**Hand-over after the visit: joint motor for a six-axis robot**

The customer builds industrial arms for 10 to 16 kg. It needs a complete servo motor unit for one joint: motor, holding brake, position sensor and output pinion. It wants 6,000 a year. Some are sold singly as spares, so each must travel boxed and go in without electrical setting. A failed unit stops a production line. This is a middle-priced product: cost matters, but reliability comes first.

**Performance**
- 4.5 N m continuous, 14 N m for seconds, 5,000 rpm top speed.
- Drive: 560 V DC bus, 5 A continuous, 16 A peak.
- Tooth force up to 2,000 N, 74 mm in front of the flange face.
- With power off, hold 6 N m at the shaft. Brake supply 24 V ±10%, at most 1.5 A. Stops from speed are rare.
- Bearings: 30,000 h at rated torque and 3,000 rpm.

**Fit**
- Four M8 class 8.8 screws on a 135 mm circle. The fitter shifts the motor at least 0.4 mm each way to set backlash.
- Gearbox bore 111 mm, free for 63 mm. Gearbox oil must stay out of the motor, and every unit is leak-tested.
- Pinion: module 1, 13 teeth, 20° left-hand helix, shift 0.3, teeth 65 to 84 mm from the flange face.
- At most 215 mm behind the flange face without leads, and 8.5 kg.
- The arm's connection box covers the tail. It takes four M5 screws on an 86 mm circle, at 37°, 97°, 217° and 277°.
- The cabinet reads a one-speed resolver (7 V, 10 kHz) through a nine-pin D-sub. Power, brake and thermistors share an eight-way plug. Thermistors trip at 155 ±5 °C.
- Factory air up to 40 °C.

**Our side**
We are a motor works with our own foundry and machine shop. We can't grind gear teeth, and our pressure-casting machines take thin walls only.

---

## What the pinion does to the motor

The pinion's pitch radius is 13 / cos 20° / 2 = 6.9 mm. So 4.5 N m gives a tooth force of 650 N, and 14 N m gives about 2,000 N. The helix adds 2,000 × tan 20° = 730 N along the shaft, either way. This force hangs in front of the bearings, so the front bearing, its seat and the joint behind it carry more than the tooth does.

The other hard limits are 215 mm behind the flange, a 111 mm bore in front of it, and a winding that may reach 160 °C before the thermistors trip.

## The brake goes into the gearbox bore

A brake usually sits at the tail. This one is 31.5 mm long. Behind the stator it would stretch the 191 mm tail to 222.5 mm, over the limit. Moving the stator 8 mm forward would just win that back, with little to spare. But the front bearing has to stand out near the pinion anyway, and the casting that carries it has room for a brake inside. So the brake and the front bearing fill the bore, and the stator stays in the open.

The brake is 93 mm across and the stator bore is 54 mm, so one can't pass the other. With a one-piece housing the brake would go in first, and the rotor would have to find its disc blind. The hub's 58 mm teeth wouldn't pass the stator either. The nose is therefore a casting of its own, and it carries brake and rotor as one unit that is tried on the bench.

## Torque from a 70 mm stack

The M8 washers leave about 119 mm for the frame on its diagonals. A 96 mm stator in a 103.5 mm frame fits well inside that. The rotor is 52.8 mm over its band, with a 0.6 mm air gap. Rated torque asks for 4.5 / (2π × 0.0264² × 0.07) = 15 kPa of shear at the rotor's surface, and peak torque for 46 kPa.

A distributed winding would cross itself in the end turns, adding length and copper that make no torque. Twelve single-tooth coils with eight poles stand only 10.6 mm past the stack. Each has 48 turns of 0.85 mm wire, with 2.2 mm between neighbours for the winding needle. I estimate 1.09 N m/A, and allow 4.4 A at rated and 14.2 A at peak torque, since drag, iron loss and saturation take a share. Copper loss is 3 × 4.4² × 1.5 Ω = 87 W. At 5,000 rpm the warm motor gives 1.09 / √3 × 524 = 330 V between lines, and about 360 V cold. The bus can supply 560 / √2 = 396 V.

The magnets lie in two rows skewed by 7.5°, bonded and banded with glass. One rotor sheet serves both rows, turned over for the second.

## Shaft, pinion and bearings

A separate pinion would need a bore inside a root circle of 11.9 mm, which leaves too little shaft. The teeth are cut on the shaft, in 16MnCr5, case-hardened. They end in a curved relief. Its worst section is about 12.5 mm thick and sees 2,000 N × 13.5 mm, or 140 MPa in bending. With the tooth's radial and axial parts and the torque it comes to about 175 MPa, against some 400 MPa that the steel bears in reversed bending.

I estimate that the pinion tilts 2.6 mrad at peak, which is 0.05 mm over 19 mm of tooth. Since we can't grind flanks, two hob passes cut a lead taper of 0.045 mm on each flank to meet it.

The front bearing is a 6305, fixed between the nose's shoulder and the brake body, which serves as its cap. A collar and a circlip hold the inner ring. The equivalent load at rated torque is about 1.15 kN, so life is (22.5 / 1.15)³ = 7,500 million turns, or 41,600 h at 3,000 rpm. A 6202 at the rear slides against a wave spring, so the shaft can grow with heat. Both have C3 clearance and polyurea grease for 160 °C.

## Holding with the power off

Six springs press with 62 N each on a disc with two faces, at a mean radius of 33 mm. That gives 6 × 62 × 2 × 0.033 × 0.35 = 8.6 N m, and 6.9 N m if friction falls to 0.28. The coil has 725 turns and about 24 Ω, so it draws 1 A.

The lift is what remains of a 9.2 mm spacer after a 4.5 mm disc and a 4.5 mm armature: 0.2 mm. Spacer and disc are held to ±0.02 and the armature to ±0.01, so the lift stays between 0.15 and 0.25 mm. We gauge these three lengths on every part before assembly.

## Castings and the joint between them

The flange is 12 mm thick, too much for our pressure casting, so the main housing is gravity die-cast in A356. Nose and rear housing are thin and are pressure die-cast in A380. The nose's spigot, brake seat and bearing seat are turned in one chucking, and so are the rear housing's spigot and bearing seat.

Three M4 screws tie the nose to the housing. At 2 N m they clamp with about 7.5 kN, and friction holds 1.1 kN, less than the tooth force. So the nose's spigot is 102.1 mm in a 102 mm seat, pressed in with the flange warm, and takes the load itself. I estimate that this needs 0.025 mm of grip, and wider tolerances could leave only 0.01. The spigot must therefore be held, by limits that the model doesn't have yet, to +0/−0.02 mm, in the same chucking as the bearing seat, and its own seat to +0.035/−0. That leaves at least 0.1 − 0.02 − 0.035 = 0.045 mm, and the 0.02 mm to spare covers a flange 9 K hotter than the nose.

The stator is shrunk in by 0.1 mm. Heat takes about 0.06 mm of that, so it is also bonded, and a 3 mm pin keys it.

## Keeping oil out while the motor shifts

The nose's collar is 110 mm, so a 111 mm bore lets it move 0.5 mm each way. The 10.5 mm flange holes allow more. An O-ring in the flange face starts at 115.5 mm and stays covered wherever the motor sits. A double-lip seal runs on the shaft, a second O-ring seals the spigot, and bonded washers seal the nose screws. A plugged M3 hole in the upper flat is the leak-test port. Rear joint and tail aren't sealed and would let the test air out, so how each unit is tested has still to be worked out.

## Heat, leads and connectors

At the trip the end insulators reach 160 °C and the inner connectors an estimated 144 °C. Insulators and lead guard are moulded in PPS, and the connectors are rated for 180 °C. The guard holds the crossovers down and keeps leads off the shaft. Brake and earth wires run through cast channels in the housing's ribs.

The power lead ends at two keyed connectors inside, with a slack loop, so the rear housing comes off without cutting wires.

## Sensor at the tail

Inside the rear housing the resolver couldn't be turned with the motor closed. It stands outside instead, under the arm's box, clamped by three cleats. We set the angle at the works, so a spare needs no setting.

## Assembly and service

The shaft takes hub, rotor packs, magnets and rear bearing, then the brake's magnet and the front bearing. Disc and counter plate follow, and the brake is closed round the hub in plain view. The wound stator goes into its housing. The rotor unit enters from the front while the brake plug is drawn through its channel. Connectors, rear housing, plate and resolver follow. The tail nut needs 15 N m, more than the brake holds, so the shaft must be held separately.

## Check against the brief

- **Torque and drive current:** to be tested; 4.4 A and 14.2 A are estimates.
- **5,000 rpm:** to be tested; the voltage leaves about 9% cold, less the winding's own drop, which has to be worked out.
- **Tooth force of 2,000 N:** met by calculation in the shaft. The four M8 screws clamp with about 60 kN at 25 N m, and friction holds some 9 kN. The spigot isn't shown to hold: the loose end of its fit leaves 0.045 mm of grip where I estimate 0.025 is needed, but how much hotter the flange runs than the nose has to be worked out. Beyond 9 K the fit must be tighter.
- **Pinion life:** to be tested. Flank pressure is an estimated 1,540 MPa at peak on unground teeth.
- **Bearing life:** met by calculation, 41,600 h against 30,000; grease life to be tested.
- **Brake torque:** 6.5 N m by calculation when worn and at low friction; the lining is to be tested. The springs' tolerance must be set to keep 6 N m. A 0.25 mm lift leaves 0.15 mm for wear; how many stops from speed that allows has to be worked out.
- **Brake supply:** current met, 1.1 A of 1.5 at +10%. Release at 21.6 V is to be tested, and is expected to fail beyond a 0.4 mm gap. That leaves little wear, a trade-off that suits a holding brake only if worn ones are found: the motor's 14 N m can drive through a shut brake and wear it until the arm drops. The robot's control must test at every release that the brake lifts, or else stop the drive, and at each start that it still holds 6 N m, or else set the arm down before it cuts the drive, which costs the customer some programming.
- **Length, bore and shift:** met, with 191 of 215 mm behind the flange, 60.5 of 63 mm in front of it to the nose screws' heads, and 0.5 mm of shift. To keep the 0.4 mm asked for, the collar may measure 110.2 mm at most, a tolerance still to be put in the model.
- **Pinion, screw circles, plugs and resolver:** met as given, except for the teeth's length, which is missed: they slope down into the relief over their rear 2.3 mm. Are full teeth from 67.3 mm on enough for the customer's wheel? A square end at 65 mm would notch the shaft where it is thinnest.
- **Mass:** about 7 kg estimated, to be weighed.
- **Oil, the 155 °C trip and 40 °C air:** to be tested; how each unit is leak-tested has still to be worked out.
- **Spares without electrical setting:** met; the resolver's angle is set at the works.
- **Transport:** to be tested; pinion and resolver stand exposed, so each needs a plastic cap in the box, which isn't in the model yet.
- **Cost:** not costed; parts, tools and hours have to be priced for 6,000 a year before release.

To the buyer: the brake test has yet to be written into the robot's control. We can't release the motor until that is done and you have answered on the teeth. They stay as drawn only if full teeth from 67.3 mm are enough. If not, the relief behind them has to be worked out anew, and the model that follows doesn't have that.

design.py (build123d, millimetres) builds the pieces and their assembly, and ends with product, the parts list, where each made piece names the folder of its shop programs. Its other words: bodies: what moves as one, the first standing still; joins: how the copies of a body hold; joints: a tree, each at 0 in the pose drawn; after: joints that move first; stops: copies that meet at the end of a range; springs: their two ends; cables: drawn only; order: each copy with the way it comes from, and how far; show: about six seconds of the product at work; stands: false if it is held, hung or bolted down; mounted: what a wall, door or bench holds; part_of: the larger machine; in_place: wound, tied or threaded where it sits; yearly: how many are made in a year; spec: the ratings, loads, sizes and flows of such a product; drives: what moves each axis; tolerances: datums, sizes and fits that matter, by piece. Part 1 of 2:

FILE: design.py
"""Robot axis servo motor: 8 poles, 12 teeth, spring brake in the nose, resolver at the tail, helical pinion on the shaft.

Every piece is built about its own Z, which is the shaft's axis and points to the pinion. Housings and shaft
have z = 0 in the flange face. Angles run about that axis from the far side (+y) over the top.
"""
from functools import cache
from math import acos, atan, cos, degrees, pi, radians, sin, tan

from build123d import *


# Common
stock, poured_stock = 0.4, 1  # on the machined faces of pressure and of gravity die castings
lead_in = 0.5
pitch_of = {3: 0.5, 4: 0.7, 5: 0.8, 12: 1}
clear_of = {3: 3.4, 4: 4.5}
sink_d, sunk_head_d = 7.2, 6.72  # countersink for ISO 10642 M3, and its head
head_sunk = (sink_d - sunk_head_d) / 2
drill_point = 140
standing = (Align.CENTER, Align.CENTER, Align.MIN)

# Main housing
flange_w, flange_d, flange_t, flange_corner, flange_edge = 128, 152, 12, 4, 1.5
flange_pcd, flange_hole = 135, 10.5  # loose on the arm's screws, so that the backlash can be set
axis_h = flange_w / 2
seam_z, seam_edge = -105.5, 0.4
frame_d, flats_w, rib_w, rib_corner, rib_root, frame_root = 103.5, 105.5, 61.5, 4, 1.5, 3  # at the seam
frame_draft = 0.5
corner_x, corner_y, corner_depth = 26.5, 48.4, 10
port_z = -17.5
# ISO 3601 face groove for an O-ring 114 x 2.5. A gearbox with a 111 bore covers it however the motor is shifted, and squeezes the ring by 24%
groove_id, groove_od, groove_t = 115.5, 122.3, 1.9
pilot_d, pilot_z = 102, -7.5  # seat of the nose
tie_r, tie_angle, lug_d, lug_z = 41, 30, 14, -15
channel_x, channel_y, channel_z = (12, 22), 49.5, -10  # cored wire channels in the ribs
earth_r, earth_angle, earth_z, earth_boss_d, earth_spot = 42.5, 125, -8.5, 10, 12.7  # bare boss of the earth screw, in the casting that holds the stator
earth_lug_t, earth_lug_reach, lock_t = 0.8, 7.3, 0.5  # ring terminal and serrated washer

# Nose: the front end shield. It comes off with brake and rotor, since the brake can't pass the stator
collar_d, collar_t, spigot_z = 110, 2.5, -7.2
spigot_r = (pilot_d + 0.1) / 2  # tight in its seat: the spigot, not the screws' friction, takes the tooth force
nose_groove_d, nose_groove_z, nose_groove_w = 99.6, -5.2, 2  # ISO 3601 groove for an O-ring 99 x 1.5
nose_root_d, nose_d, nose_z, nose_edge = 105.2, 102.4, 52.5, 1.6
rim_d, rim_z, rim_edge = 97.5, 57.5, 2.5
pad_w, pad_z, pocket_z, pocket_corner = 22, 56.5, 54, 6.5
spot_d, spot_z = 9.5, 55.5  # spot faces for the bonded seals
seal_boss_d, seal_boss_z = 42, 60
nose_wall_z, nose_room_d, front_boss_d, spoke_t, shoulder_rib = 51, 95.2, 68.5, 4, 4  # the bearing's shoulder is cored out to six ribs
seal_d, seal_w, seal_z, seal_lip_d = 35, 6, 46, 31  # ISO 6194 seal 20 x 35 x 6
front_d, front_od, front_w, front_z = 25, 62, 17, 25.5  # bearing 6305-2Z in an H6 seat
front_relief, relief_z = 54, 44.5  # room for its inner ring and circlip
nose_boss_d, brake_angle, brake_depth = 9, 90, 12  # screw bosses and brake screws
washer_t, cored_l = 1, 12.5  # the screw holes are cored from both sides, then drilled

# Rear housing and rear plate
rear_z, rear_draft, rear_wall = -160, 0.8, 4
ear_t, ear_edge = 4, 1
ear_spot_d, ear_spot_t = 7.6, 0.3  # the corner screws bear on bare spot faces
rear_pad_w, flute_y, flute_r = 44.5, 43, 4.5  # a flute behind each ear makes room for screw head and key
rear_pilot_d, rear_spigot, rear_room_d, rear_bay = 99, 3, 95.4, (36, 100.4)
rear_d, rear_od, rear_w, rear_bearing_z, rear_boss_d, rear_boss_z = 15, 35, 11, -152, 42, -139  # bearing 6202-2Z, sliding in an H6 seat
box_r, box_angles, box_depth = 43, (37, 97, 217, 277), 8  # M5 for the arm's connection box
lead_r, lead_angle, lead_hole = 40.5, 199, 9
boss_z, clamp_angle, clamp_reach, clamp_depth = -147, 224, 8, 7.5  # top of the inner bosses; one takes the power lead's clamp
clamp_r = lead_r * cos(radians(clamp_angle - lead_angle)) - clamp_reach
plate_d, plate_t, plate_flat = 70, 5.5, 34
plate_spigot, plate_bore, plate_screw_r, plate_screw_angle, plate_depth = 6, 27, 22.5, 45, 8.5
wave_t, wave_id = 0.4, 28.5

# Resolver
resolver_d, resolver_end_z, resolver_flange_d, resolver_flange_t, resolver_bore = 52, -186, 55, 2, 12.7
cleat_r, cleat_angle, cleat_t, cleat_w, cleat_heel, cleat_toe = 31.2, 105, 1.9, 7.4, 3.5, 5.1
bed_w, bed_t = cleat_w + 0.2, 0.7  # each cleat lies in a bed, so that it can't swing off the flange while its screw is eased
clamp_gap = 0.2  # the resolver's flange stands so far proud of the beds, so that the cleats bear on it
recess_t = resolver_flange_t + bed_t - clamp_gap
resolver_z = rear_z - plate_t + recess_t
cleat_tilt = degrees(atan(clamp_gap / (cleat_r + cleat_heel - resolver_flange_d / 2)))  # heel in the bed, toe on the resolver's flange
bush_angle, bush_w, bush_l, outlet_z = 94, 6.5, 13, -176
nut_af, nut_h, nut_z, nut_angle, set_z = 19.05, 8, -183, 143, 5

# Stator
sheet_t, sheets = 0.35, 200
stack = sheet_t * sheets
stack_z = -30  # front face
stack_rear_z = stack_z - stack
stator_od, stator_id, teeth = 96, 54, 12
tooth_w, tooth_tip, tooth_root, slot_gap, slot_corner, slot_apex = 7.4, 28.3, 42.5, 3, 0.8, 3
peg_r, peg_hole, peg_d, peg_l, notch_d = 44, 2.5, 2.3, 3, 3.175
stator_press, pin_angle, pin_z, pin_l = 0.1, 180, -92, 10  # shrunk in, and keyed by a pin in one of its notches
liner_t, liner_lip, liner_past = 0.25, 2.7, 3  # liner and wedge keep 3 mm of creepage between wire and iron
wedge_t, wedge_r = 0.5, 43.5
insulator_od, insulator_id, insulator_t, saddle_h, saddle_r = 91, 54.2, 1.5, 4.5, 1.5
inner_fence, outer_fence = (1.1, 10, 9.5), (1.5, 15, 12)  # thick, wide, high
coil_gap = 2.2  # between neighbours, for the winding needle
fed_teeth, phase_r, end_angle = (5, 6, 7), (34.5, 37, 39.5), 4  # first coil of each phase, radius of its crossovers, wire ends beside the tooth's middle
thermistor_d, thermistor_l, thermistor_r, thermistor_angle = 3, 9, 31, 10

# Lead guard: it holds the crossovers down, keeps the leads off shaft and winding, and carries their connectors
guard_od, guard_id, guard_t, guard_l, guard_hole = 90, 38, 1.6, 26, 3
guard_z = stack_rear_z - outer_fence[2]
guard_tab, guard_tab_r = (1.6, 7.2, 5), 44  # thick, wide, high; three of them stand between the insulator's fences
hook_t, hook_w, hook_barb, hook_window = 1.1, 5, 0.5, 2.4
socket_wall, stator_pitch, brake_pitch = 0.9, 4.2, 2.5
stator_link, brake_link = (13.8, 20, 9.6), (5.1, 14, 2.5)  # plugs: wide, long, high; the brake's passes through the wire channel
stator_link_at, brake_link_at = Rot(0, 0, -70) * Pos(32, 5, 8.3), Pos(39, -3.5, 8.8) * Rot(0, 0, 180)  # the sockets' mouths, on the guard

# Rotor
poles, skew, core_d, seat_d = 8, 7.5, 46, 28
magnet_t, magnet_edge, magnet_span, band_t = 3.2, 1.1, 42, 0.2
nub_w, nub_h, vent_r, vent_d = 1, 0.6, 18.5, 4
tab_w, tab_h = 6, 2.2
ring_d, ring_t = 50, 5
seat_press = 0.04  # sheets and balance rings are so much smaller than their seat
rotor_front_z, rotor_rear_z = stack_z + ring_t, stack_rear_z - ring_t

# Brake
cap_shim_id, cap_shim_t = 50, 0.5  # DIN 988, chosen on assembly so that the brake body nips the front bearing's outer ring
brake_d, brake_z, brake_t, brake_bore = 93, front_z - cap_shim_t, 19.5, 33
coil_id, coil_od, coil_t, winding_d, bobbin_t, potting_z = 47, 72, 15, 70.4, 1, 0.2
exit_angle, exit_w, exit_depth, exit_r, exit_z, exit_pitch = 75, 5, 5, 41.5, 3, 1.6
dam_l, dam_squeeze = 4.3, 0.4
spring_wire, spring_od, spring_coils, spring_free, pocket_d, pocket_depth = 1.2, 7, 7, 18.2, 7.5, 14
lift, armature_t, disc_t, counter_t, counter_id, earth_notch = 0.2, 4.5, 4.5, 2.8, 60, 9
turned_band, ground_band = 0.02, 0.01  # plus or minus, on the three lengths that set the lift
disc_d, spacer_d, spacer_bore, spacer_play, spacer_seat, spacer_spigot = 73, 8, 4.3, 0.2, 6, 2
spline_teeth, spline_tip, spline_root, spline_play, spline_lead = 30, 58, 54, 0.08, 1  # the disc passes over the finished rotor
hub_z, hub_bore, hub_boss_d, hub_teeth_l, hub_edge = 0, 29, 44, 6, 0.7
hub_land, land_lead = 13, 1.5  # the hub finds its key before it reaches the land that grips it
hub_l = hub_z - rotor_front_z
pole_z = brake_z - brake_t
armature_z = pole_z - lift - armature_t
disc_z = armature_z - disc_t
counter_z = disc_z - counter_t
spacer_l = pole_z - disc_z
spring_l = pocket_depth + lift

# Pinion shaft
pinion_teeth, module, helix, shift, backlash = 13, 1, -20, 0.3, 0.05
pinion_pd = pinion_teeth * module / cos(radians(helix))
pinion_d = pinion_pd + 2 * module * (1 + shift)
lead_taper = 0.045  # both flanks fall away toward the motor, to meet the shaft's tilt under load
pinion_z, shaft_end_z, tail_end_z = 65, 84, -191
# The relief lies at the teeth's root and follows the rim of a 42 mm hob swivelled to the helix, which thus passes 0.25 over the seal track's edge.
neck_d, neck_z, neck_r = 11.9, 57.5, 25  # the tooth gaps end in this relief, not in a run-out
track_d, track_z, track_end_z, collar_od, tail_d = 20, 45.5, 51, 31.5, 20
front_clip, rear_clip = (23.9, 1.2, 1.3, 34.2), (14.3, 1, 1.1, 21)  # DIN 471: groove, thickness, groove width, outside
hub_key, resolver_key = (8, 7, 20, 4), (3, 3, 10, 1.8)  # DIN 6885 A: wide, high, long, depth in the shaft
hub_key_z, resolver_key_z = -12, -171
thread_d, thread_relief_d = 12, 10.4  # M12 x 1
centre_d = 3.5
hub_press, bearing_press = 0.02, 0.01  # the shaft is so much larger than the brake hub and the bearings (k5)
shim_od, shim_t = 35, 0.3  # DIN 988, chosen on assembly to take up the play between front bearing and circlip

# Leads and plugs
power_sleeve, signal_sleeve = (7.4, 5), (6.5, 3.6)  # outside, bore; the power sleeve is shrunk onto its cores and glued to them
clamp_bore, clamp_t, clamp_w, grommet_lip = 7, 0.8, 8, 1  # a P-clamp inside the rear housing takes a pull on the power lead
plug_w, plug_h, plug_l, plug_pitch = 22, 17, 32.5, 5.08
sub_l, sub_w, sub_holes = 30.8, 12.5, 25  # IEC 60807 DE-9


def slope(length, angle):
    return length * tan(radians(angle))


def polar(r, angle):
    return r * cos(radians(angle)), r * sin(radians(angle))


def level(z):
    return Plane.XY.offset(z)


def rearward(z):
    """A sketch plane that faces the tail; its angles run the other way."""
    return Plane((0, 0, z), (1, 0, 0), (0, 0, -1))


def outline(corners, plane=Plane.XZ):
    """A closed outline; a third number rounds that corner."""
    with BuildSketch(plane) as sketch:
        with BuildLine():
            Polyline(*[c[:2] for c in corners], close=True)
        make_face()
        for corner in corners:
            if len(corner) > 2:
                fillet(sketch.vertices().sort_by_distance((*corner[:2], 0))[0], corner[2])
    return sketch.sketch


def tapped(d, depth):
    """The room of a blind tapped hole, from z = 0 down: thread, three pitches of core hole, drill point."""
    core, floor = (d - pitch_of[d]) / 2, depth + 3 * pitch_of[d]
    with BuildPart() as hole:
        revolve(outline([(0, 0), (d / 2, 0), (d / 2, -depth), (core, -depth), (core, -floor), (0, -floor - core / tan(radians(drill_point / 2)))]), Axis.Z)
    return hole.part


def ring(outer, inner, height, edge=0):
    with BuildPart() as part:
        with BuildSketch():
            Circle(outer / 2)
            Circle(inner / 2, mode=Mode.SUBTRACT)
        extrude(amount=height)
        if edge:
            chamfer(part.edges().filter_by(GeomType.CIRCLE), edge)
    return part.part


def lobes(plane, r, angles, d, to_r):
    """Round bosses at radius r, each tied to the wall at to_r."""
    with BuildSketch(plane) as sketch:
        for angle in angles:
            with Locations(polar((r + to_r) / 2, angle)):
                SlotCenterToCenter(abs(to_r - r), d, rotation=angle)
    return sketch.sketch


def every(count, start=0):
    return [start + k * 360 / count for k in range(count)]


corner_spots = [(sx * corner_x, sy * corner_y) for sy in (1, -1) for sx in (1, -1)]


# Housings

def frame_section(plane, grown):
    """A cylinder with a flat rib above and below."""
    with BuildSketch(plane) as sketch:
        Circle(frame_d / 2 + grown)
        RectangleRounded(rib_w + 2 * grown, flats_w + 2 * grown, rib_corner + grown)
        fillet([v for v in sketch.vertices() if abs(Vector(v).length - frame_d / 2 - grown) < 0.01 and abs(v.Y) > 1], rib_root)
    return sketch.sketch


@cache
def main_casting():
    more = poured_stock
    length, cast_bore, end, floor = more - flange_t - seam_z, stator_od / 2 - more, seam_z - more, pilot_z + more
    with BuildPart() as channel:
        for z, less in ((end, 0), (channel_z, slope(channel_z - seam_z, 0.7))):
            with BuildSketch(level(z)):
                RectangleRounded(channel_x[1] - channel_x[0] - 2 * less, 12 - 2 * less, 3 - less)
        loft(ruled=True)
    with BuildPart() as lugs:
        for sketch in (lobes(rearward(floor), tie_r, every(3, -tie_angle), lug_d, 48), lobes(rearward(floor), earth_r, [-earth_angle], earth_boss_d, 48)):
            extrude(sketch, floor - lug_z + 2.5, taper=3)
        revolve(outline([(0, floor), (cast_bore, floor), (cast_bore, lug_z - 2.4), (tie_r + 3.2, lug_z, 2), (0, lug_z)]), Axis.Z, mode=Mode.INTERSECT)
    with BuildPart() as core:
        revolve(outline([(0, end), (cast_bore, end), (cast_bore - slope(floor - end, 0.7), floor), (0, floor)]), Axis.Z)
        with GridLocations(sum(channel_x), 2 * channel_y - 12, 2, 2):
            add(channel.part)
        add(lugs.part, mode=Mode.SUBTRACT)
    with BuildPart() as casting:
        with BuildSketch(rearward(more)) as flange:
            Rectangle(flange_w, flange_w)
            Circle(flange_d / 2 + 1.5 * more, mode=Mode.INTERSECT)
            fillet(flange.vertices(), flange_corner)
        extrude(amount=flange_t + more, taper=1.5)
        fillet(casting.faces().sort_by(Axis.Z)[0].edges(), flange_edge)
        extrude(frame_section(rearward(-flange_t), slope(length, frame_draft)), length, taper=frame_draft)
        fillet(casting.faces().filter_by(Plane.XY).filter_by_position(Axis.Z, -flange_t - 0.1, -flange_t + 0.1)[0].inner_wires()[0].edges(), frame_root)
        chamfer(casting.faces().sort_by(Axis.Z)[0].edges(), more + seam_edge)
        add(core.part, mode=Mode.SUBTRACT)
        revolve(outline([(0, more), (pilot_d / 2 - more, more), (pilot_d / 2 - more - 0.4, floor, 1.5), (0, floor)]), Axis.Z, mode=Mode.SUBTRACT)
    return casting.part


flange_rim = [(flange_d / 2 - lead_in, 0), (flange_d / 2, -lead_in), (flange_d / 2, -flange_t - 1)]  # turned with the nose's seat, and held while the stator's is bored
nose_seat = [(pilot_d / 2 + lead_in, 0), (pilot_d / 2, -1.2), (pilot_d / 2, pilot_z)]
stator_seat = [(rear_pilot_d / 2 + 0.3, seam_z), (rear_pilot_d / 2, seam_z + 0.3), (rear_pilot_d / 2, seam_z + rear_spigot + 0.5), (stator_od / 2 + lead_in, seam_z + rear_spigot + 0.5),
               (stator_od / 2, seam_z + rear_spigot + 1.5), (stator_od / 2, stack_z)]
port_y = flats_w / 2 + slope(port_z - seam_z, frame_draft)


def make_main_housing():
    with BuildPart() as housing:
        add(main_casting())
        split(bisect_by=level(0), keep=Keep.BOTTOM)
        split(bisect_by=level(seam_z), keep=Keep.TOP)
        revolve(outline([*flange_rim, (flange_d, flange_rim[-1][1]), (flange_d, 0)]), Axis.Z, mode=Mode.SUBTRACT)
        revolve(outline([(0, 0), *nose_seat, (0, pilot_z)]), Axis.Z, mode=Mode.SUBTRACT)
        revolve(outline([(0, seam_z), *stator_seat, (0, stack_z)]), Axis.Z, mode=Mode.SUBTRACT)
        with Locations(level(-groove_t)):
            add(ring(groove_od, groove_id, groove_t), mode=Mode.SUBTRACT)
        with Locations((*polar(stator_od / 2, pin_angle), seam_z)):
            Cylinder(notch_d / 2, pin_z - seam_z, align=standing, mode=Mode.SUBTRACT)
        with PolarLocations(flange_pcd / 2, 4, 45):
            Hole(flange_hole / 2, flange_t + 1)
        with PolarLocations(tie_r, 3, tie_angle):
            Hole(2, 1 - lug_z)
        with PolarLocations(earth_r, 1, earth_angle):
            CounterBoreHole(2, earth_spot / 2, -earth_z, 3 - lug_z)
        with Locations(rearward(seam_z)), Locations(*corner_spots):
            add(tapped(4, corner_depth), mode=Mode.SUBTRACT)
        with Locations(Plane((0, port_y + 1, port_z), z_dir=(0, 1, 0))):
            Hole(1.5, 12)
    return housing.part


@cache
def nose_casting():
    pilot_r, bearing_r, seat_z = brake_d / 2 - 0.3, front_od / 2 - 0.3, front_z + front_w - stock
    with BuildPart() as casting:
        revolve(outline([
            (nose_room_d / 2, spigot_z - stock), (pilot_d / 2 + 0.3, spigot_z - stock), (pilot_d / 2 + 0.5, -stock), (collar_d / 2 + 0.5, -stock),
            (collar_d / 2 + 0.3, collar_t), (nose_root_d / 2, collar_t, 1.8), (nose_d / 2, nose_z, nose_edge), (rim_d / 2, nose_z, 0.6), (rim_d / 2 - 0.4, rim_z, rim_edge),
            (tie_r + 1, rim_z, 1), (tie_r, pad_z), (seal_boss_d / 2, pad_z), (seal_boss_d / 2 - 0.4, seal_boss_z, 1.2), (seal_d / 2 - 0.3, seal_boss_z),
            (seal_d / 2 - 0.8, seal_z + stock), (seal_lip_d / 2 - 0.5, seal_z + stock), (seal_lip_d / 2 - 0.3, relief_z - stock), (front_relief / 2 - 0.5, relief_z - stock),
            (front_relief / 2 - 0.3, seat_z), (bearing_r - 0.6, seat_z), (bearing_r, brake_z - stock), (front_boss_d / 2 - 0.4, brake_z - stock),
            (front_boss_d / 2 + 0.4, nose_wall_z, 1.5), (pilot_r - 0.7, nose_wall_z, 2), (pilot_r, brake_z - 9), (pilot_r + 1, brake_z - 10)]), Axis.Z)
        with BuildSketch(rearward(nose_wall_z + 0.5)):  # six screw bosses, and spokes from them to the bearing's boss
            add(lobes(Plane.XY, tie_r, every(6, tie_angle), nose_boss_d, 45.7))
            with PolarLocations(front_boss_d / 2 + 1, 6, tie_angle):
                Rectangle(7, spoke_t)
        extrude(amount=nose_wall_z + 0.5 - brake_z + stock, taper=1)
        with BuildSketch(level(seat_z - 0.5)) as reliefs:
            Circle(bearing_r - 0.7)
            Circle(seal_boss_d / 2 - 0.5, mode=Mode.SUBTRACT)
            with PolarLocations(front_relief / 2, 6):
                Rectangle(20, shoulder_rib, mode=Mode.SUBTRACT)
            fillet(reliefs.vertices(), 2)
        extrude(amount=nose_wall_z - seat_z, taper=3, mode=Mode.SUBTRACT)
        with BuildSketch(rearward(rim_z + 0.5)) as pockets:
            Circle(tie_r + 0.8)
            Circle(seal_boss_d / 2 + 0.1, mode=Mode.SUBTRACT)
            with PolarLocations(tie_r, 3, -tie_angle):
                Rectangle(2 * tie_r - 10, pad_w - 2, mode=Mode.SUBTRACT)
            fillet(pockets.vertices(), pocket_corner)
        extrude(amount=rim_z + 0.5 - pocket_z, taper=15, mode=Mode.SUBTRACT)
        with BuildSketch(level(pad_z)):
            with PolarLocations(tie_r + 4, 3, tie_angle):
                Rectangle(14, pad_w)
        extrude(amount=2, taper=-45, mode=Mode.SUBTRACT)
        with Locations(level(pad_z - cored_l)), PolarLocations(tie_r, 3, tie_angle):
            Cone(1.3, 2, cored_l, align=standing, mode=Mode.SUBTRACT)
        with Locations(level(brake_z - stock)), PolarLocations(tie_r, 3, tie_angle):
            Cone(2, 1.3, cored_l, align=standing, mode=Mode.SUBTRACT)
    return casting.part


nose_outside = [(spigot_r - lead_in, spigot_z), (spigot_r, spigot_z + lead_in), (spigot_r, 0), (collar_d / 2, 0), (collar_d / 2, collar_t + 1)]
nose_inside = [(brake_d / 2 + lead_in, brake_z - 10), (brake_d / 2, brake_z - 8), (brake_d / 2, brake_z),
               (front_od / 2 + lead_in, brake_z), (front_od / 2, brake_z + lead_in), (front_od / 2, front_z + front_w), (front_relief / 2, front_z + front_w),
               (front_relief / 2, relief_z), (seal_lip_d / 2, relief_z), (seal_lip_d / 2, seal_z + 1)]
seal_seat = [(seal_d / 2 + lead_in, seal_boss_z), (seal_d / 2, seal_boss_z - 1.2), (seal_d / 2, seal_z)]


def make_nose():
    with BuildPart() as nose:
        add(nose_casting())
        split(bisect_by=level(spigot_z), keep=Keep.TOP)
        revolve(outline([*nose_outside, (flange_w / 2, collar_t + 1), (flange_w / 2, spigot_z)]), Axis.Z, mode=Mode.SUBTRACT)
        with Locations(level(nose_groove_z)):
            add(ring(collar_d, nose_groove_d, nose_groove_w), mode=Mode.SUBTRACT)
        revolve(outline([(0, nose_inside[0][1]), *nose_inside, (0, nose_inside[-1][1])]), Axis.Z, mode=Mode.SUBTRACT)
        revolve(outline([(0, seal_boss_z), *seal_seat, (0, seal_z)]), Axis.Z, mode=Mode.SUBTRACT)
        with Locations(level(pad_z + 1)), PolarLocations(tie_r, 3, tie_angle):
            Hole(clear_of[4] / 2, pad_z - brake_z + 2)
            Hole(spot_d / 2, pad_z + 1 - spot_z)
        with Locations(rearward(brake_z)), PolarLocations(tie_r, 3, -brake_angle):
            add(tapped(4, brake_depth), mode=Mode.SUBTRACT)
    return nose.part


@cache
def rear_casting():
    front, floor, end = seam_z + stock, rear_z + rear_wall, seam_z + rear_spigot
    with BuildPart() as core:
        with BuildSketch(rearward(end)) as room:
            Circle(rear_room_d / 2)
            RectangleRounded(*rear_bay, 3)
        extrude(amount=end - floor, taper=1.2)
        fillet(core.edges().group_by(Axis.Z)[0], 1)
        with BuildSketch(level(floor - 1)):
            Circle(rear_boss_d / 2 + 0.4)
        extrude(amount=rear_boss_z - floor + 1, taper=2, mode=Mode.SUBTRACT)
        for sketch in (lobes(level(floor - 1), plate_screw_r, every(3, plate_screw_angle), 7, 20), lobes(level(floor - 1), box_r, box_angles, 10, 46.5),
                       lobes(level(floor - 1), clamp_r, [clamp_angle], 9.4, clamp_r + 0.3)):
            extrude(sketch, boss_z - floor + 1, taper=3, mode=Mode.SUBTRACT)
        with BuildSketch(level(floor - 1)):
            with PolarLocations(35, 4, -10):
                Rectangle(30, 3.4)
        extrude(amount=7, taper=3, mode=Mode.SUBTRACT)
    with BuildPart() as ears:
        with BuildSketch(rearward(front)):
            RectangleRounded(rib_w, flats_w, rib_corner)
        extrude(amount=ear_t + stock, taper=rear_draft)
        fillet(ears.edges().group_by(Axis.Z)[0], ear_edge)
    with BuildPart() as casting:
        with BuildSketch(rearward(front)) as shell:
            Circle(frame_d / 2)
            Rectangle(2 * corner_x, flats_w)
            with GridLocations(rear_pad_w + 20, 2 * flute_y + 20, 2, 2):
                RectangleRounded(20, 20, flute_r, mode=Mode.SUBTRACT)
            fillet([v for v in shell.vertices() if abs(v.Y) > flats_w / 2 - 0.1], 2.5)
            fillet([v for v in shell.vertices() if abs(v.X) > corner_x + 1 and abs(v.Y) > 1], 1.5)
        extrude(amount=front - rear_z + stock, taper=rear_draft)
        add(ears.part)
        with BuildSketch(level(front)):
            Circle(rear_pilot_d / 2 + 0.5)
        extrude(amount=end - front, taper=4)
        add(core.part, mode=Mode.SUBTRACT)
        with Locations(level(rear_z - stock)):
            Cone(rear_od / 2 - 0.9, rear_od / 2 - 0.25, rear_boss_z - rear_z + stock, align=standing, mode=Mode.SUBTRACT)
            with Locations(*[polar(box_r, a) for a in box_angles]):
                Cone(1.85, 1.3, box_depth + 1.5, align=standing, mode=Mode.SUBTRACT)
    return casting.part


rear_outside = [(rear_pilot_d / 2 - 0.02 - lead_in, seam_z + rear_spigot), (rear_pilot_d / 2 - 0.02, seam_z + rear_spigot - lead_in), (rear_pilot_d / 2 - 0.02, seam_z)]
rear_seat = [(rear_od / 2 + lead_in, rear_boss_z), (rear_od / 2, rear_boss_z - lead_in), (rear_od / 2, rear_z - 1)]


def make_rear_housing():
    with BuildPart() as housing:
        add(rear_casting())
        split(bisect_by=level(rear_z), keep=Keep.TOP)
        revolve(outline([*rear_outside, (flange_w / 2, seam_z), (flange_w / 2, seam_z + rear_spigot)]), Axis.Z, mode=Mode.SUBTRACT)
        revolve(outline([(0, rear_boss_z), *rear_seat, (0, rear_z - 1)]), Axis.Z, mode=Mode.SUBTRACT)
        with Locations(rearward(seam_z - ear_t)), Locations(*corner_spots):
            CounterBoreHole(clear_of[4] / 2, ear_spot_d / 2, ear_spot_t, ear_t + 1)
        with Locations((*polar(clamp_r, clamp_angle), boss_z)):
            add(tapped(4, clamp_depth), mode=Mode.SUBTRACT)
        with Locations(rearward(rear_z)):
            with Locations(*[polar(box_r, -a) for a in box_angles]):
                add(tapped(5, box_depth), mode=Mode.SUBTRACT)
            with PolarLocations(plate_screw_r, 3, -plate_screw_angle):
                add(tapped(3, plate_depth), mode=Mode.SUBTRACT)
            with Locations(polar(lead_r, -lead_angle)):
                Hole(lead_hole / 2, rear_wall + 0.5)
    return housing.part


# The rear plate has z = 0 in the face that bears on the rear housing.
plate_outside = [(rear_od / 2 - 0.02 - lead_in, plate_spigot), (rear_od / 2 - 0.02, plate_spigot - lead_in), (rear_od / 2 - 0.02, 0),
                 (plate_d / 2, 0), (plate_d / 2, 0.3 - plate_t), (plate_d / 2 - 0.3, -plate_t)]
plate_recess = [(resolver_flange_d / 2 + 0.3, -plate_t), (resolver_flange_d / 2, 0.3 - plate_t), (resolver_flange_d / 2, recess_t - plate_t), (plate_bore / 2, recess_t - plate_t)]


def make_rear_plate():
    with BuildPart() as plate:
        revolve(outline([*plate_outside, *plate_recess, (plate_bore / 2, plate_spigot)]), Axis.Z)
        with PolarLocations(plate_flat + 5, 1, lead_angle):
            Box(10, 30, 3 * plate_t, mode=Mode.SUBTRACT)
        with Locations(level(-plate_t)), PolarLocations(cleat_r, 3, cleat_angle):
            Box(10, bed_w, 2 * bed_t, mode=Mode.SUBTRACT)
        with PolarLocations(cleat_r, 3, cleat_angle):
            Hole(1.5)
        with Locations(rearward(recess_t - plate_t)), PolarLocations(plate_screw_r, 3, -plate_screw_angle):
            CounterSinkHole(clear_of[3] / 2, sink_d / 2, plate_t, 90)
    return plate.part


# Shaft and rotor

def tooth_gap(z):
    """The room between two involute teeth, square to the axis, with the helix and the lead correction at z."""
    alpha, along = atan(tan(radians(20)) / cos(radians(helix))), (z - pinion_z) / (shaft_end_z - pinion_z)
    base, root, tip = pinion_pd / 2 * cos(alpha), pinion_d / 2 - 2.25 * module, pinion_d / 2 + 0.1
    thinning = backlash + 2 * lead_taper * (1 - along)
    half = (pi / 2 + 2 * shift * tan(radians(20)) - thinning / module) / pinion_teeth + tan(alpha) - alpha
    flank = [(r, 180 / pinion_teeth - degrees(half - tan(acos(base / r)) + acos(base / r))) for r in (base + (tip - base) * f for f in (0, 0.12, 0.4, 0.7, 1))]
    flank[0] = root, flank[0][1] - 1.5
    left, right = ([polar(r, side * w) for r, w in flank] for side in (1, -1))
    with BuildSketch(level(z) * Rot(0, 0, degrees(slope(z - pinion_z + 1, helix) / (pinion_pd / 2)))) as sketch:
        with BuildLine():
            Spline(*left)
            ThreePointArc(left[0], (root, 0), right[0])
            Spline(*right)
            Polyline(right[-1], (tip + 2, right[-1][1]), (tip + 2, left[-1][1]), left[-1])
        make_face()
    return sketch.sketch


def step_up(d, z, way):
    """A chamfered seat end at z; way is the direction in which the seat runs on."""
    return [(d / 2 - 0.3, z), (d / 2, z + way * 0.3)]


land_z, rear_shoulder_z, front_clip_z = hub_z - hub_land, rear_bearing_z + rear_w, front_z + front_w + shim_t
front_seat_d, hub_seat_d, rear_seat_d, resolver_seat_d = front_d + bearing_press, hub_bore + hub_press, rear_d + bearing_press, resolver_bore - 0.03
shaft_front = [(pinion_d / 2 - lead_in, shaft_end_z), (pinion_d / 2, shaft_end_z - lead_in), (pinion_d / 2, pinion_z + 2.3), (neck_d / 2, pinion_z), (neck_d / 2, neck_z, neck_r),
               (track_d / 2, track_end_z), (track_d / 2, track_z), *step_up(front_seat_d, track_z, -1), (front_seat_d / 2, front_z), *step_up(collar_od, front_z, -1)]
shaft_rear = [(thread_d / 2 - 0.8, tail_end_z), (thread_d / 2, tail_end_z + 0.8), (thread_d / 2, nut_z - 1), (thread_relief_d / 2, nut_z - 0.2), (thread_relief_d / 2, nut_z + 1.5),
              *step_up(resolver_seat_d, nut_z + 1.5, 1), (resolver_seat_d / 2, resolver_z), *step_up(rear_seat_d, resolver_z, 1), (rear_seat_d / 2, rear_shoulder_z),
              *step_up(tail_d, rear_shoulder_z, 1), (tail_d / 2, rotor_rear_z), *step_up(seat_d, rotor_rear_z, 1), (seat_d / 2, land_z - land_lead),
              (hub_seat_d / 2, land_z), (hub_seat_d / 2, hub_z), *step_up(collar_od, hub_z, 1)]
clip_grooves = [(front_clip[0], front_clip_z + front_clip[1] - front_clip[2], front_clip[2]), (rear_clip[0], rear_bearing_z - rear_clip[2], rear_clip[2])]
hub_key_r, resolver_key_r = hub_bore / 2 - hub_key[3], resolver_bore / 2 - resolver_key[3]
keyways = {  # width, radius of the floor, centres of the round ends
    "hub": (hub_key[0], hub_key_r, [hub_key_z + side * (hub_key[2] - hub_key[0]) / 2 for side in (-1, 1)]),
    "rotor packs": (tab_w, seat_d / 2 - tab_h, [rotor_rear_z - tab_w, stack_z]),
    "resolver": (resolver_key[0], resolver_key_r, [resolver_key_z + side * (resolver_key[2] - resolver_key[0]) / 2 for side in (-1, 1)]),
}


def make_pinion_shaft():
    with BuildPart() as gap:
        loft([tooth_gap(z) for z in range(pinion_z - 1, shaft_end_z + 3, 2)])
    with BuildPart() as shaft:
        centre = slope(centre_d / 2, 60)
        revolve(outline([(0, shaft_end_z - centre), (centre_d / 2, shaft_end_z), *shaft_front, *shaft_rear[::-1], (centre_d / 2, tail_end_z), (0, tail_end_z + centre)]), Axis.Z)
        for d, z, width in clip_grooves:
            with Locations(level(z)):
                add(ring(collar_od, d, width), mode=Mode.SUBTRACT)
        for width, floor, (a, b) in keyways.values():
            with BuildSketch(Plane((floor, 0, (a + b) / 2), (0, 0, 1), (1, 0, 0))):
                SlotCenterToCenter(b - a, width)
            extrude(amount=width, mode=Mode.SUBTRACT)
        with PolarLocations(0, pinion_teeth):
            add(gap.part, mode=Mode.SUBTRACT)
    return shaft.part


def rotor_sheet():
    """The key tab stands half the skew off a pole, so the second row is the same sheet turned over."""
    with BuildSketch() as sheet:
        Circle(core_d / 2)
        with PolarLocations(core_d / 2, poles, (skew + 360 / poles) / 2):
            RectangleRounded(2 * nub_h, nub_w, 0.25)
        with PolarLocations(vent_r, poles, skew / 2):
            Circle(vent_d / 2, mode=Mode.SUBTRACT)
        Circle((seat_d - seat_press) / 2, mode=Mode.SUBTRACT)
        with Locations((seat_d / 2 - tab_h + 0.2, 0)):
            RectangleRounded(4, tab_w - 0.06, 0.3, align=(Align.MIN, Align.CENTER))
    return sheet.sketch


def make_rotor_lamination():
    with BuildPart() as sheet:
        extrude(rotor_sheet(), sheet_t)
    return sheet.part


def make_magnet():
    r, half = core_d / 2, magnet_span / 2
    with BuildPart() as magnet:
        with BuildSketch():
            with BuildLine():
                ThreePointArc(polar(r, -half), (r, 0), polar(r, half))
                ThreePointArc(polar(r + magnet_edge, -half), (r + magnet_t, 0), polar(r + magnet_edge, half))
                for side in (-half, half):
                    Line(polar(r, side), polar(r + magnet_edge, side))
            make_face()
        extrude(amount=stack / 2)
    return magnet.part


def make_magnet_band():
    return ring(core_d + 2 * magnet_t + 2 * band_t, core_d + 2 * magnet_t, stack)


def make_balance_ring():
    return ring(ring_d, seat_d - seat_press, ring_t, lead_in)


def make_tail_nut():
    with BuildPart() as nut:
        with BuildSketch():
            RegularPolygon(nut_af / 2, 6, major_radius=False)
        extrude(amount=nut_h)
        revolve(outline([(thread_d / 2, 0), (nut_af / 2 - 0.3, 0), (nut_af / 2 + 2.3, 1.5), (nut_af / 2 + 2.3, nut_h - 1.5), (nut_af / 2 - 0.3, nut_h), (thread_d / 2, nut_h)]), Axis.Z, mode=Mode.INTERSECT)
        with Locations(Plane((0, nut_af / 2, nut_h - set_z), z_dir=(0, 1, 0))):
            Hole(1.5, 5)
    return nut.part


# Stator

slot_angle = 180 / teeth


def slot_wall(inset, lip):
    """The slot that follows the tooth on +X, from under one tooth tip round to the other."""
    tip, side, root = tooth_tip + inset, tooth_w / 2 + inset, tooth_root - inset
    half = [(tip, tooth_w / 2 + lip), (tip, side, slot_corner - inset), (root, side, slot_corner - inset)]
    c, s = polar(1, 2 * slot_angle)
    return [*half, (root, slope(root, slot_angle), slot_apex - inset), *[(p[0] * c + p[1] * s, p[0] * s - p[1] * c, *p[2:]) for p in half[::-1]]]


slot_lip = slope(tooth_tip, slot_angle) - slot_gap / 2 / cos(radians(slot_angle)) - tooth_w / 2
slot_mouth = [(x - polar(4, slot_angle)[0], y - polar(4, slot_angle)[1]) for x, y in (slot_wall(0, slot_lip)[-1], slot_wall(0, slot_lip)[0])]
slot_corners = [*slot_wall(0, slot_lip), *slot_mouth]


def toothed_ring(outer, inner):
    with BuildSketch() as sheet:
        Circle(outer / 2)
        Circle(inner / 2, mode=Mode.SUBTRACT)
        with PolarLocations(0, teeth):
            add(outline(slot_corners, Plane.XY), mode=Mode.SUBTRACT)
    return sheet.sketch


def make_stator_lamination():
    with BuildPart() as sheet:
        with BuildSketch():
            add(toothed_ring(stator_od + stator_press, stator_id))
            with PolarLocations(peg_r, 3):
                Circle(peg_hole / 2, mode=Mode.SUBTRACT)
            with PolarLocations(stator_od / 2, 3, pin_angle):
                Circle(notch_d / 2, mode=Mode.SUBTRACT)
        extrude(amount=sheet_t)
    return sheet.part


def make_slot_liner():
    with BuildPart() as liner:
        extrude(outline([*slot_wall(0, liner_lip), *slot_wall(liner_t, liner_lip)[::-1]], level(-liner_past)), stack + 2 * liner_past, dir=(0, 0, 1))
    return liner.part


def make_slot_wedge():
    """Its head shuts the slot's mouth behind the liner's lips, and its web parts the two phases; +X is the slot's middle."""
    c, s = polar(1, slot_angle)
    under, over, side = tooth_tip + liner_t, tooth_tip + liner_t + wedge_t, tooth_w / 2 + slot_corner
    head = [(x * c + y * s, x * s - y * c) for x, y in ((under, side), (over, side - wedge_t))]
    half = [*head, ((over - wedge_t / 2 * s) / c, wedge_t / 2), (wedge_r, wedge_t / 2)]
    with BuildPart() as wedge:
        extrude(outline([(under / c, 0), *half, *[(x, -y) for x, y in half[::-1]]], level(-liner_past)), stack + 2 * liner_past, dir=(0, 0, 1))
    return wedge.part


def saddle_cores():
    with BuildPart() as cores:
        with BuildSketch():
            with PolarLocations((tooth_tip + tooth_root) / 2, teeth):
                RectangleRounded(tooth_root - tooth_tip - 1, tooth_w - 2 * insulator_t, 1)
        extrude(amount=saddle_h - insulator_t, taper=2)
    return cores.part


def make_end_insulator():
    with BuildPart() as tooth:
        with BuildSketch(Plane.YZ.offset(tooth_tip - 0.5)) as saddle:
            Rectangle(tooth_w - 0.1, saddle_h, align=(Align.CENTER, Align.MIN))
            fillet(saddle.vertices().group_by(Axis.Y)[-1], saddle_r)
        extrude(amount=tooth_root - tooth_tip + 1)
        for (thick, wide, high), r in ((inner_fence, tooth_tip - inner_fence[0] / 2), (outer_fence, tooth_root + outer_fence[0] / 2)):
            with BuildSketch(level(insulator_t)):
                with Locations((r, 0)):
                    Rectangle(thick, wide)
            extrude(amount=high - insulator_t, taper=0.7)
    with BuildPart() as insulator:
        extrude(toothed_ring(insulator_od, insulator_id), insulator_t)
        with PolarLocations(0, teeth):
            add(tooth.part)
        add(saddle_cores(), mode=Mode.SUBTRACT)
        with BuildSketch(rearward(0)):
            with PolarLocations(peg_r, 3):
                Circle(peg_d / 2)
        extrude(amount=peg_l, taper=3)
    return insulator.part


coil_from, coil_to = tooth_tip + slot_corner, tooth_root - slot_corner


def coil_build(r):
    return slope(r, slot_angle) - coil_gap / 2 - tooth_w / 2 - liner_t


def make_coil():
    with BuildPart() as coil:
        for r in (coil_from, coil_to):
            with BuildSketch(Plane.YZ.offset(r)):
                RectangleRounded(tooth_w + 2 * (liner_t + coil_build(r)), stack + 2 * (saddle_h + coil_build(r)), saddle_r + coil_build(r))
        loft(ruled=True)
        with BuildSketch(Plane.YZ):
            RectangleRounded(tooth_w + 2 * liner_t, stack + 2 * saddle_h, saddle_r)
        extrude(amount=tooth_root, mode=Mode.SUBTRACT)
    return coil.part


def make_thermistor():
    with BuildPart() as bead:
        Box(thermistor_l, thermistor_d, thermistor_d * 0.7, align=standing)
        fillet(bead.edges().group_by(Axis.Z)[-1], 1)
    return bead.part


# The lead guard has z = 0 in the face that lies on the insulator's fences; its +z points to the tail.
links = [(stator_link, stator_link_at), (brake_link, brake_link_at)]
hooks = [(place * Pos(0, -long / 2, -place.position.Z) * Rot(0, 0, turn) * Pos(wide / 2 + socket_wall + 0.1, 0), place.position.Z + high / 2 + socket_wall)
         for (wide, long, high), place in links for turn in (0, 180)]  # foot, with +x away from the socket, and height of the barb
guard_leads = [*[(r, 2 * slot_angle * t - end_angle) for t, r in zip(fed_teeth, phase_r)],
               *[(thermistor_r, 2 * slot_angle * t + side * thermistor_angle) for t, side in ((fed_teeth[0], -1), (fed_teeth[-1], 1))]]


def hook_windows():
    """The mould reaches through the guard to form the barbs."""
    with BuildPart() as windows:
        for foot, high in hooks:
            with Locations(foot * Pos(0.15, 0)):
                Box(hook_window, hook_w, high, align=(Align.MAX, Align.CENTER, Align.MIN))
    return windows.part


def hook(high):
    with BuildPart() as arm:
        for z, more in ((guard_t, 0.15), (high, 0)):
            with BuildSketch(level(z)), Locations((more, 0)):
                Rectangle(hook_t + more, hook_w + 2 * more, align=(Align.MIN, Align.CENTER))
        loft(ruled=True)
        extrude(outline([(-hook_barb, high), (hook_t, high), (hook_t, high + 2), (0.3, high + 2), (-hook_barb, high + 0.5)]), hook_w / 2, both=True)
    return arm.part


def make_lead_guard():
    bore = guard_id / 2
    with BuildPart() as guard:
        revolve(outline([(bore, 0), (guard_od / 2, 0), (guard_od / 2, guard_t), (bore + guard_t + 0.1, guard_t, 0.6), (bore + guard_t - 0.15, guard_l), (bore + 0.25, guard_l)]), Axis.Z)
        with Locations(*[polar(r, -a) for r, a in guard_leads]):
            Hole(guard_hole / 2)
        add(hook_windows(), mode=Mode.SUBTRACT)
        for foot, high in hooks:
            with Locations(foot):
                add(hook(high))
        for (wide, long, high), place in links:  # two ribs under each socket
            with BuildSketch(Plane(place * Pos(0, -long / 2, guard_t - place.position.Z))), GridLocations(0, long - 3, 1, 2):
                Rectangle(wide, 1.2)
            extrude(amount=place.position.Z - high / 2 - socket_wall - guard_t, taper=1)
        with BuildSketch(rearward(0)), PolarLocations(guard_tab_r, 3, slot_angle):
            Rectangle(*guard_tab[:2])
        extrude(amount=guard_tab[2], taper=2)
    return guard.part


# Brake

body_r, rim_r, pilot_from = brake_d / 2 - 0.03, brake_d / 2 - 0.5, 8
body_pilot = [(body_r - lead_in, brake_t), (body_r, brake_t - lead_in), (body_r, pilot_from)]
body_rim = [(rim_r - lead_in, 0), (rim_r, lead_in), (rim_r, pilot_from - 1.5), (body_r, pilot_from)]


def make_brake_body():
    """z = 0 is the pole face."""
    with BuildPart() as body:
        bore = brake_bore / 2
        revolve(outline([*body_rim, *body_pilot[1::-1], (bore + lead_in, brake_t), (bore, brake_t - lead_in), (bore, lead_in), (bore + lead_in, 0)]), Axis.Z)
        add(ring(coil_od, coil_id, coil_t), mode=Mode.SUBTRACT)
        with PolarLocations(tie_r, 6, tie_angle):
            Hole(clear_of[4] / 2)
        with PolarLocations(tie_r, 3, brake_angle):
            Cylinder(spacer_seat / 2, spacer_spigot + 0.3, align=standing, mode=Mode.SUBTRACT)
        with BuildSketch():
            with PolarLocations(tie_r, 6):
                Circle(pocket_d / 2)
        extrude(amount=pocket_depth, mode=Mode.SUBTRACT)
        with BuildSketch():
            with PolarLocations(tie_r, 1, exit_angle):
                Rectangle(16, exit_w)
        extrude(amount=exit_depth, mode=Mode.SUBTRACT)
    return body.part


bobbin_h, bobbin_r = coil_t - 1, coil_od / 2 - 0.3


def make_brake_bobbin():
    inner, outer, wind = coil_id / 2 + 0.1, bobbin_r, coil_id / 2 + 0.3 + bobbin_t
    with BuildPart() as bobbin:
        revolve(outline([(inner + 0.2, 0), (outer, 0), (outer, bobbin_t - 0.1), (wind, bobbin_t + 0.1, 0.4), (wind, bobbin_h - bobbin_t - 0.1, 0.4),
                         (outer, bobbin_h - bobbin_t + 0.1), (outer, bobbin_h), (inner, bobbin_h)]), Axis.Z)
    return bobbin.part


def make_brake_coil():
    with BuildPart() as coil:
        with Locations(level(bobbin_t + 0.1)):
            add(ring(winding_d, coil_id + 0.6 + 2 * bobbin_t, bobbin_h - 2 * bobbin_t - 0.2))
        fillet(coil.edges().filter_by(GeomType.CIRCLE), 0.5)
    return coil.part


def make_brake_potting():
    """It covers the bobbin and fills the room round the winding; z = 0 is the pole face."""
    top = coil_t - bobbin_h
    low, high = top + bobbin_t + 0.1, coil_t - bobbin_t - 0.1
    with BuildPart() as resin:
        revolve(outline([(coil_id / 2, potting_z), (coil_od / 2, potting_z), (coil_od / 2, coil_t), (bobbin_r, coil_t), (bobbin_r, high), (winding_d / 2, high),
                         (winding_d / 2, low), (bobbin_r, low), (bobbin_r, top), (coil_id / 2, top)]), Axis.Z)
        with PolarLocations(bobbin_r, 1, exit_angle):
            add(make_lead_dam(), mode=Mode.SUBTRACT)
    return resin.part


def make_lead_dam():
    """It shuts the lead slot while the resin is poured, and stays as the leads' grommet."""
    with BuildPart() as dam:
        with Locations(level(potting_z)):
            Box(dam_l, exit_w + 2 * dam_squeeze, exit_depth - potting_z, align=(Align.MIN, Align.CENTER, Align.MIN))
        with Locations(Plane.YZ), Locations((-exit_pitch / 2, exit_z), (exit_pitch / 2, exit_z)):
            Hole(0.65)
    return dam.part


def make_brake_spring():
    return ring(spring_od, spring_od - 2 * spring_wire, spring_l)


def armature_sheet():
    with BuildSketch() as sheet:
        Circle(rim_r)
        add(lobes(Plane.XY, tie_r, every(3, brake_angle), spacer_d + spacer_play, brake_d / 2), mode=Mode.SUBTRACT)
        add(lobes(Plane.XY, tie_r, every(3, tie_angle), exit_w + 0.5, brake_d / 2), mode=Mode.SUBTRACT)
        add(lobes(Plane.XY, exit_r + 1.5, [exit_angle], exit_w, brake_d / 2), mode=Mode.SUBTRACT)
        Circle(brake_bore / 2, mode=Mode.SUBTRACT)
    return sheet.sketch


def make_armature():
    with BuildPart() as armature:
        extrude(armature_sheet(), armature_t)
    return armature.part


def counter_sheet():
    with BuildSketch() as sheet:
        Circle(brake_d / 2)
        add(lobes(Plane.XY, exit_r + 1.5, [exit_angle], exit_w, brake_d / 2), mode=Mode.SUBTRACT)
        add(lobes(Plane.XY, earth_r, [earth_angle], earth_notch, brake_d / 2), mode=Mode.SUBTRACT)
        Circle(counter_id / 2, mode=Mode.SUBTRACT)
        with PolarLocations(tie_r, 6, tie_angle):
            Circle(clear_of[4] / 2, mode=Mode.SUBTRACT)
    return sheet.sketch


def make_counter_plate():
    with BuildPart() as plate:
        extrude(counter_sheet(), counter_t)
    return plate.part


def spline(plane, play=0):
    """Straight-flanked teeth at about 30 degrees."""
    step, grow = 360 / spline_teeth, degrees(play / (spline_tip / 2))
    tooth = [(spline_root / 2 + 2 * play, -0.36 * step - grow / 3), (spline_tip / 2 + 2 * play, -0.14 * step - grow / 3)]
    return outline([polar(r, a + w) for a in every(spline_teeth) for r, w in (*tooth, *[(r, -w) for r, w in tooth[::-1]])], plane)


def make_friction_disc(more=0):
    """more is the stock on each face as it is moulded."""
    with BuildPart() as disc:
        with BuildSketch(level(disc_t / 2)):
            Circle(disc_d / 2)
        extrude(amount=disc_t / 2 + more, both=True, taper=3)
        extrude(spline(level(-more), spline_play), disc_t + 2 * more, dir=(0, 0, 1), mode=Mode.SUBTRACT)
        bore = spline_root / 2 + 2 * spline_play - 0.2
        mouth, deep = bore + 0.2 + spline_lead + more, spline_lead + 0.2
        revolve(outline([(0, -more), (mouth, -more), (bore, deep), (bore, disc_t - deep), (mouth, disc_t + more), (0, disc_t + more)]), Axis.Z, mode=Mode.SUBTRACT)
    return disc.part


def keyed_bore(d, key, more=0):
    """A bore with the keyway for a key; more is the stock that is left in it."""
    wide, high, _, depth = key
    with BuildSketch() as hole:
        Circle(d / 2 - more)
        RectangleRounded(d / 2 + high - depth + 0.3, wide + 0.04, wide / 20, align=(Align.MIN, Align.CENTER))
    return hole.sketch

def make_brake_hub(more=0):
    """z = 0 is the end of the boss; more is the stock in the bore as it is sintered. The teeth are chamfered on the side that the disc comes from."""
    bore, tip, step_z = hub_bore / 2, spline_tip / 2, hub_l - hub_teeth_l
    with BuildPart() as hub:
        extrude(spline(level(0)), hub_l, dir=(0, 0, 1))
        revolve(outline([(0, 0), (hub_boss_d / 2, 0), (hub_boss_d / 2, step_z), (spline_root / 2 - 0.3, step_z), (tip - 0.3, step_z + spline_lead), (tip + 1, step_z + spline_lead),
                         (tip + 1, hub_l), (bore + hub_edge, hub_l), (bore + 0.1, hub_l - hub_edge), (0, hub_l - hub_edge)]), Axis.Z, mode=Mode.INTERSECT)
        extrude(keyed_bore(hub_bore, hub_key, more), hub_l, mode=Mode.SUBTRACT)
    return hub.part


spacer_end_z, spigot_d = spacer_l + spacer_spigot, spacer_seat - 0.05
spacer_outside = [(spigot_d / 2 - 0.3, spacer_end_z), (spigot_d / 2, spacer_end_z - 0.3), (spigot_d / 2, spacer_l), (spacer_d / 2, spacer_l), (spacer_d / 2, 0.3), (spacer_d / 2 - 0.3, 0)]


def make_brake_spacer():
    """Its spigot stands in the brake body."""
    with BuildPart() as spacer:
        revolve(outline([*spacer_outside, (spacer_bore / 2, 0), (spacer_bore / 2, spacer_end_z)]), Axis.Z)
    return spacer.part


def cleat_sheet():
    half = [(cleat_heel, cleat_w / 2, 1), (-2, cleat_w / 2, 2), (-cleat_toe, 1.6, 1)]
    return outline([*half, *[(x, -y, r) for x, y, r in half[::-1]]], Plane.XY)


def make_resolver_cleat():
    with BuildPart() as cleat:
        extrude(cleat_sheet(), cleat_t, dir=(0, 0, 1))
        Hole(1.6)
    return cleat.part


# Bought parts

def cap_screw(length):
    """ISO 4762 M4"""
    d, head, key = 4, 7, 3
    with BuildPart() as screw:
        revolve(outline([(0, -length), (0.39 * d, -length), (d / 2, 0.12 * d - length), (d / 2, 0), (head / 2, 0), (head / 2, 0.9 * d), (0.45 * head, d), (0, d)]), Axis.Z)
        with BuildSketch(level(d)):
            RegularPolygon(key / 2, 6, major_radius=False)
        extrude(amount=-0.55 * d, mode=Mode.SUBTRACT)
    return screw.part


def sunk_screw(length):
    """ISO 10642 M3"""
    with BuildPart() as screw:
        revolve(outline([(0, -length), (1.2, -length), (1.5, 0.3 - length), (1.5, -1.86), (sunk_head_d / 2, 0), (0, 0)]), Axis.Z)
        with BuildSketch():
            RegularPolygon(1, 6, major_radius=False)
        extrude(amount=-1.3, mode=Mode.SUBTRACT)
    return screw.part


def pan_screw(length):
    """ISO 7045 M3"""
    with BuildPart() as screw:
        revolve(outline([(0, -length), (1.15, -length), (1.5, 0.36 - length), (1.5, 0), (2.8, 0), (2.8, 2.4, 1.3), (0, 2.4)]), Axis.Z)
        with BuildSketch(level(2.4)):
            Rectangle(3, 0.7)
            Rectangle(0.7, 3)
        extrude(amount=-1.4, mode=Mode.SUBTRACT)
    return screw.part


def set_screw(length):
    """ISO 4026 M3"""
    with BuildPart() as screw:
        revolve(outline([(0, -length), (1.15, -length), (1.5, 0.36 - length), (1.5, 0), (0, 0)]), Axis.Z)
        with BuildSketch():
            RegularPolygon(0.75, 6, major_radius=False)
        extrude(amount=-0.39 * length, mode=Mode.SUBTRACT)
    return screw.part


def bearing_rings(d, outer, width):
    land, mid, rings = d / 2 + 0.16 * (outer - d), width / 2, []
    for seat, edge, play in ((d / 2, 0.3, 0), (outer / 2, -0.3, 0.04)):
        track = [(land + 7 * play, width), (land + 7 * play, mid + 2.5 - play), (land - 1.5 + play, mid + 1 - play), (land - 1.5 + play, mid - 1 + play), (land + 7 * play, mid - 2.5 + play), (land + 7 * play, 0)]
        with BuildPart() as race:
            revolve(outline([(seat + edge, 0), (seat, 0.3), (seat, width - 0.3), (seat + edge, width), *track]), Axis.Z)
        rings.append(race.part)
    return rings


def circlip(groove, thick, _, outer):
    with BuildPart() as clip:
        with BuildSketch():
            with Locations((-0.5, 0)):
                Circle(groove / 2 + 0.1 * groove + 0.2)
            with Locations((groove / 2, 0)):
                RectangleRounded(outer - groove - 1, 8, 1)
            Circle(groove / 2, mode=Mode.SUBTRACT)
            Rectangle(outer, 1.5, align=(Align.MIN, Align.CENTER), mode=Mode.SUBTRACT)
            with Locations(*[((outer + groove) / 4 - 0.5, y) for y in (-2.3, 2.3)]):
                Circle(0.8, mode=Mode.SUBTRACT)
        extrude(amount=thick)
    return clip.part


def make_shaft_seal():
    r, lip = seal_d / 2 + 0.1, track_d / 2
    with BuildPart() as seal:
        revolve(outline([(lip, 0), (r - 0.6, 0), (r, 1), (r, seal_w), (r - 1.6, seal_w), (r - 1.6, 1.8), (lip + 2.6, 1.8), (lip + 2.6, seal_w - 1),
                         (lip + 0.9, seal_w - 1), (lip, seal_w - 2), (lip, seal_w - 2.4), (lip + 1.2, 1.6), (lip, 0.4)]), Axis.Z)
    return seal.part


def o_ring(bore, cord):
    with BuildPart() as seal:
        Torus((bore + cord) / 2, cord / 2)
    return seal.part


def make_stator_pin():
    """ISO 2338"""
    with BuildPart() as pin:
        Cylinder(1.5, pin_l, align=standing)
        chamfer(pin.edges().filter_by(GeomType.CIRCLE), 0.3)
    return pin.part


wave_h = rear_bearing_z - rear_z - plate_spigot


def make_wave_spring():
    rise = (wave_h - wave_t) / 2 + 0.15
    rims = [Edge.make_spline([Vector(*polar(d / 2, a), (wave_h - wave_t) / 2 + rise * cos(radians(3 * a))) for a in every(24)], periodic=True) for d in (wave_id, rear_od - 0.6)]
    with BuildPart() as spring:
        add(Solid.extrude(Face.make_surface_from_curves(*rims), (0, 0, wave_t)))
    return spring.part


def parallel_key(wide, high, long, _):
    with BuildPart() as key:
        with BuildSketch(Plane((0, 0, 0), (0, 0, 1), (1, 0, 0))):
            SlotOverall(long, wide)
        extrude(amount=high)
    return key.part


resolver_l = resolver_z - resolver_end_z


def make_resolver_stator():
    """z = 0 is the face of its flange; the case runs to -z."""
    r, flange, thick = resolver_d / 2, resolver_flange_d / 2 - 0.02, resolver_flange_t
    with BuildPart() as case:
        revolve(outline([(16, 0), (flange, 0), (flange, -thick), (r, -thick), (r, -resolver_l, 0.6), (r - 1.5, -resolver_l), (r - 1.5, 1 - resolver_l),
                         (13, 1 - resolver_l), (13, 2.5 - resolver_l), (16, 2.5 - resolver_l)]), Axis.Z)
        with BuildSketch(Plane((r - 3, 0, -resolver_l), (0, 0, 1), (1, 0, 0))):
            SlotOverall(2 * bush_l, bush_w)
        extrude(amount=4, mode=Mode.SUBTRACT)
    return case.part


def make_resolver_bush():
    with BuildPart() as bush:
        with BuildSketch(Plane((resolver_d / 2 - 3, 0, -resolver_l), (0, 0, 1), (1, 0, 0))):
            SlotOverall(2 * bush_l, bush_w)
        extrude(amount=3.1)
        split(bisect_by=level(0.3 - resolver_l))
        with Locations(Plane((resolver_d / 2 + 1, 0, outlet_z - resolver_z), z_dir=(1, 0, 0))):
            Hole(1.9, 5)
    return bush.part


def make_resolver_rotor():
    length = resolver_z - nut_z
    with BuildPart() as rotor:
        revolve(outline([(resolver_bore / 2, 0), (9, 0), (9, -1.5), (15.6, -1.5), (15.6, 1.5 - length), (9, 1.5 - length), (9, -length), (resolver_bore / 2, -length)]), Axis.Z)
        extrude(keyed_bore(resolver_bore, resolver_key), -length, mode=Mode.SUBTRACT)
    return rotor.part


def make_grommet():
    """z = 0 is the underside of its collar."""
    r, bore, lip = lead_hole / 2 + 0.1, power_sleeve[0] / 2 - 0.1, grommet_lip
    with BuildPart() as grommet:
        revolve(outline([(bore, -lip), (r + lip, -lip), (r + lip, 0), (r, 0), (r, rear_wall), (r + lip / 2, rear_wall), (r - 0.2, rear_wall + lip), (bore, rear_wall + lip)]), Axis.Z)
    return grommet.part


clamp_h = clamp_bore / 2 + clamp_t  # the lead's middle above the boss


def make_lead_clamp():
    """Its screw is on the z axis, and the lead runs along y."""
    with BuildPart() as clamp:
        with BuildSketch(Plane.XZ):
            with Locations((-4, 0)):
                Rectangle(clamp_reach + 4, 2 * clamp_t, align=(Align.MIN, Align.MIN))
            with Locations((clamp_reach, clamp_h)):
                Circle(clamp_h)
                Circle(clamp_bore / 2, mode=Mode.SUBTRACT)
        extrude(amount=clamp_w / 2, both=True)
        Hole(2.15)
    return clamp.part


def make_earth_lug():
    """Bent square, so that its barrel hangs beside the boss."""
    with BuildPart() as lug:
        with BuildSketch():
            Circle(4)
            Rectangle(earth_lug_reach, 3.6, align=(Align.MIN, Align.CENTER))
            Circle(2.15, mode=Mode.SUBTRACT)
        extrude(amount=earth_lug_t)
        with Locations((earth_lug_reach, 0, earth_lug_t)):
            Cylinder(1.9, 6, align=(Align.CENTER, Align.CENTER, Align.MAX))
    return lug.part


# The inner connectors have their origin in the socket's mouth; the plug leaves toward +y, and the latch is on +z.
stator_ways = [((1 - k // 2) * stator_pitch, (k % 2 - 0.5) * stator_pitch) for k in range(6)]
brake_ways = [((k - 0.5) * brake_pitch, 0) for k in range(2)]


def keyed_section(wide, high):
    """One corner is cut off, so that the plug goes in one way only."""
    x, z, key = wide / 2, high / 2, high / 5
    return outline([(x, z), (-x, z), (-x, -z), (x - key, -z), (x, key - z)])


def inner_plug(size, ways):
    wide, long, high = size
    with BuildPart() as plug:
        extrude(keyed_section(wide, high), long / 2, both=True)
        with Locations(Plane.XZ.offset(-long / 2)), Locations(*ways):
            Cylinder(0.9, 6, mode=Mode.SUBTRACT)
    return plug.part


def inner_socket(size, ways):
    """Two collars embrace the guard's hooks, and the latch drops behind the plug."""
    wide, long, high = size
    top, end = high / 2 + socket_wall, long / 2 + 0.1
    with BuildPart() as socket:
        with Locations((0, -long / 2)):
            Box(wide + 2 * socket_wall, long, 2 * top)
            with GridLocations(0, hook_w + 1.6, 1, 2):
                Box(wide + 2 * socket_wall + 2, 1, 2 * top)
        extrude(keyed_section(wide + 0.1, high + 0.1), long / 2, both=True, mode=Mode.SUBTRACT)
        under = high / 2 + 0.05
        extrude(outline([(0, top), (0, under), (end, under), (end, under - hook_barb), (end + 0.4, under - hook_barb), (end + 2, under + 0.3), (end + 2, top)], Plane.YZ), 1.5, both=True)
        with Locations(Plane.XZ.offset(long)), Locations(*ways):
            Cylinder(0.9, 6, mode=Mode.SUBTRACT)
    return socket.part


plug_ways = [((1.5 - k % 4) * plug_pitch, (0.5 - k // 4) * 1.4 * plug_pitch) for k in range(8)]
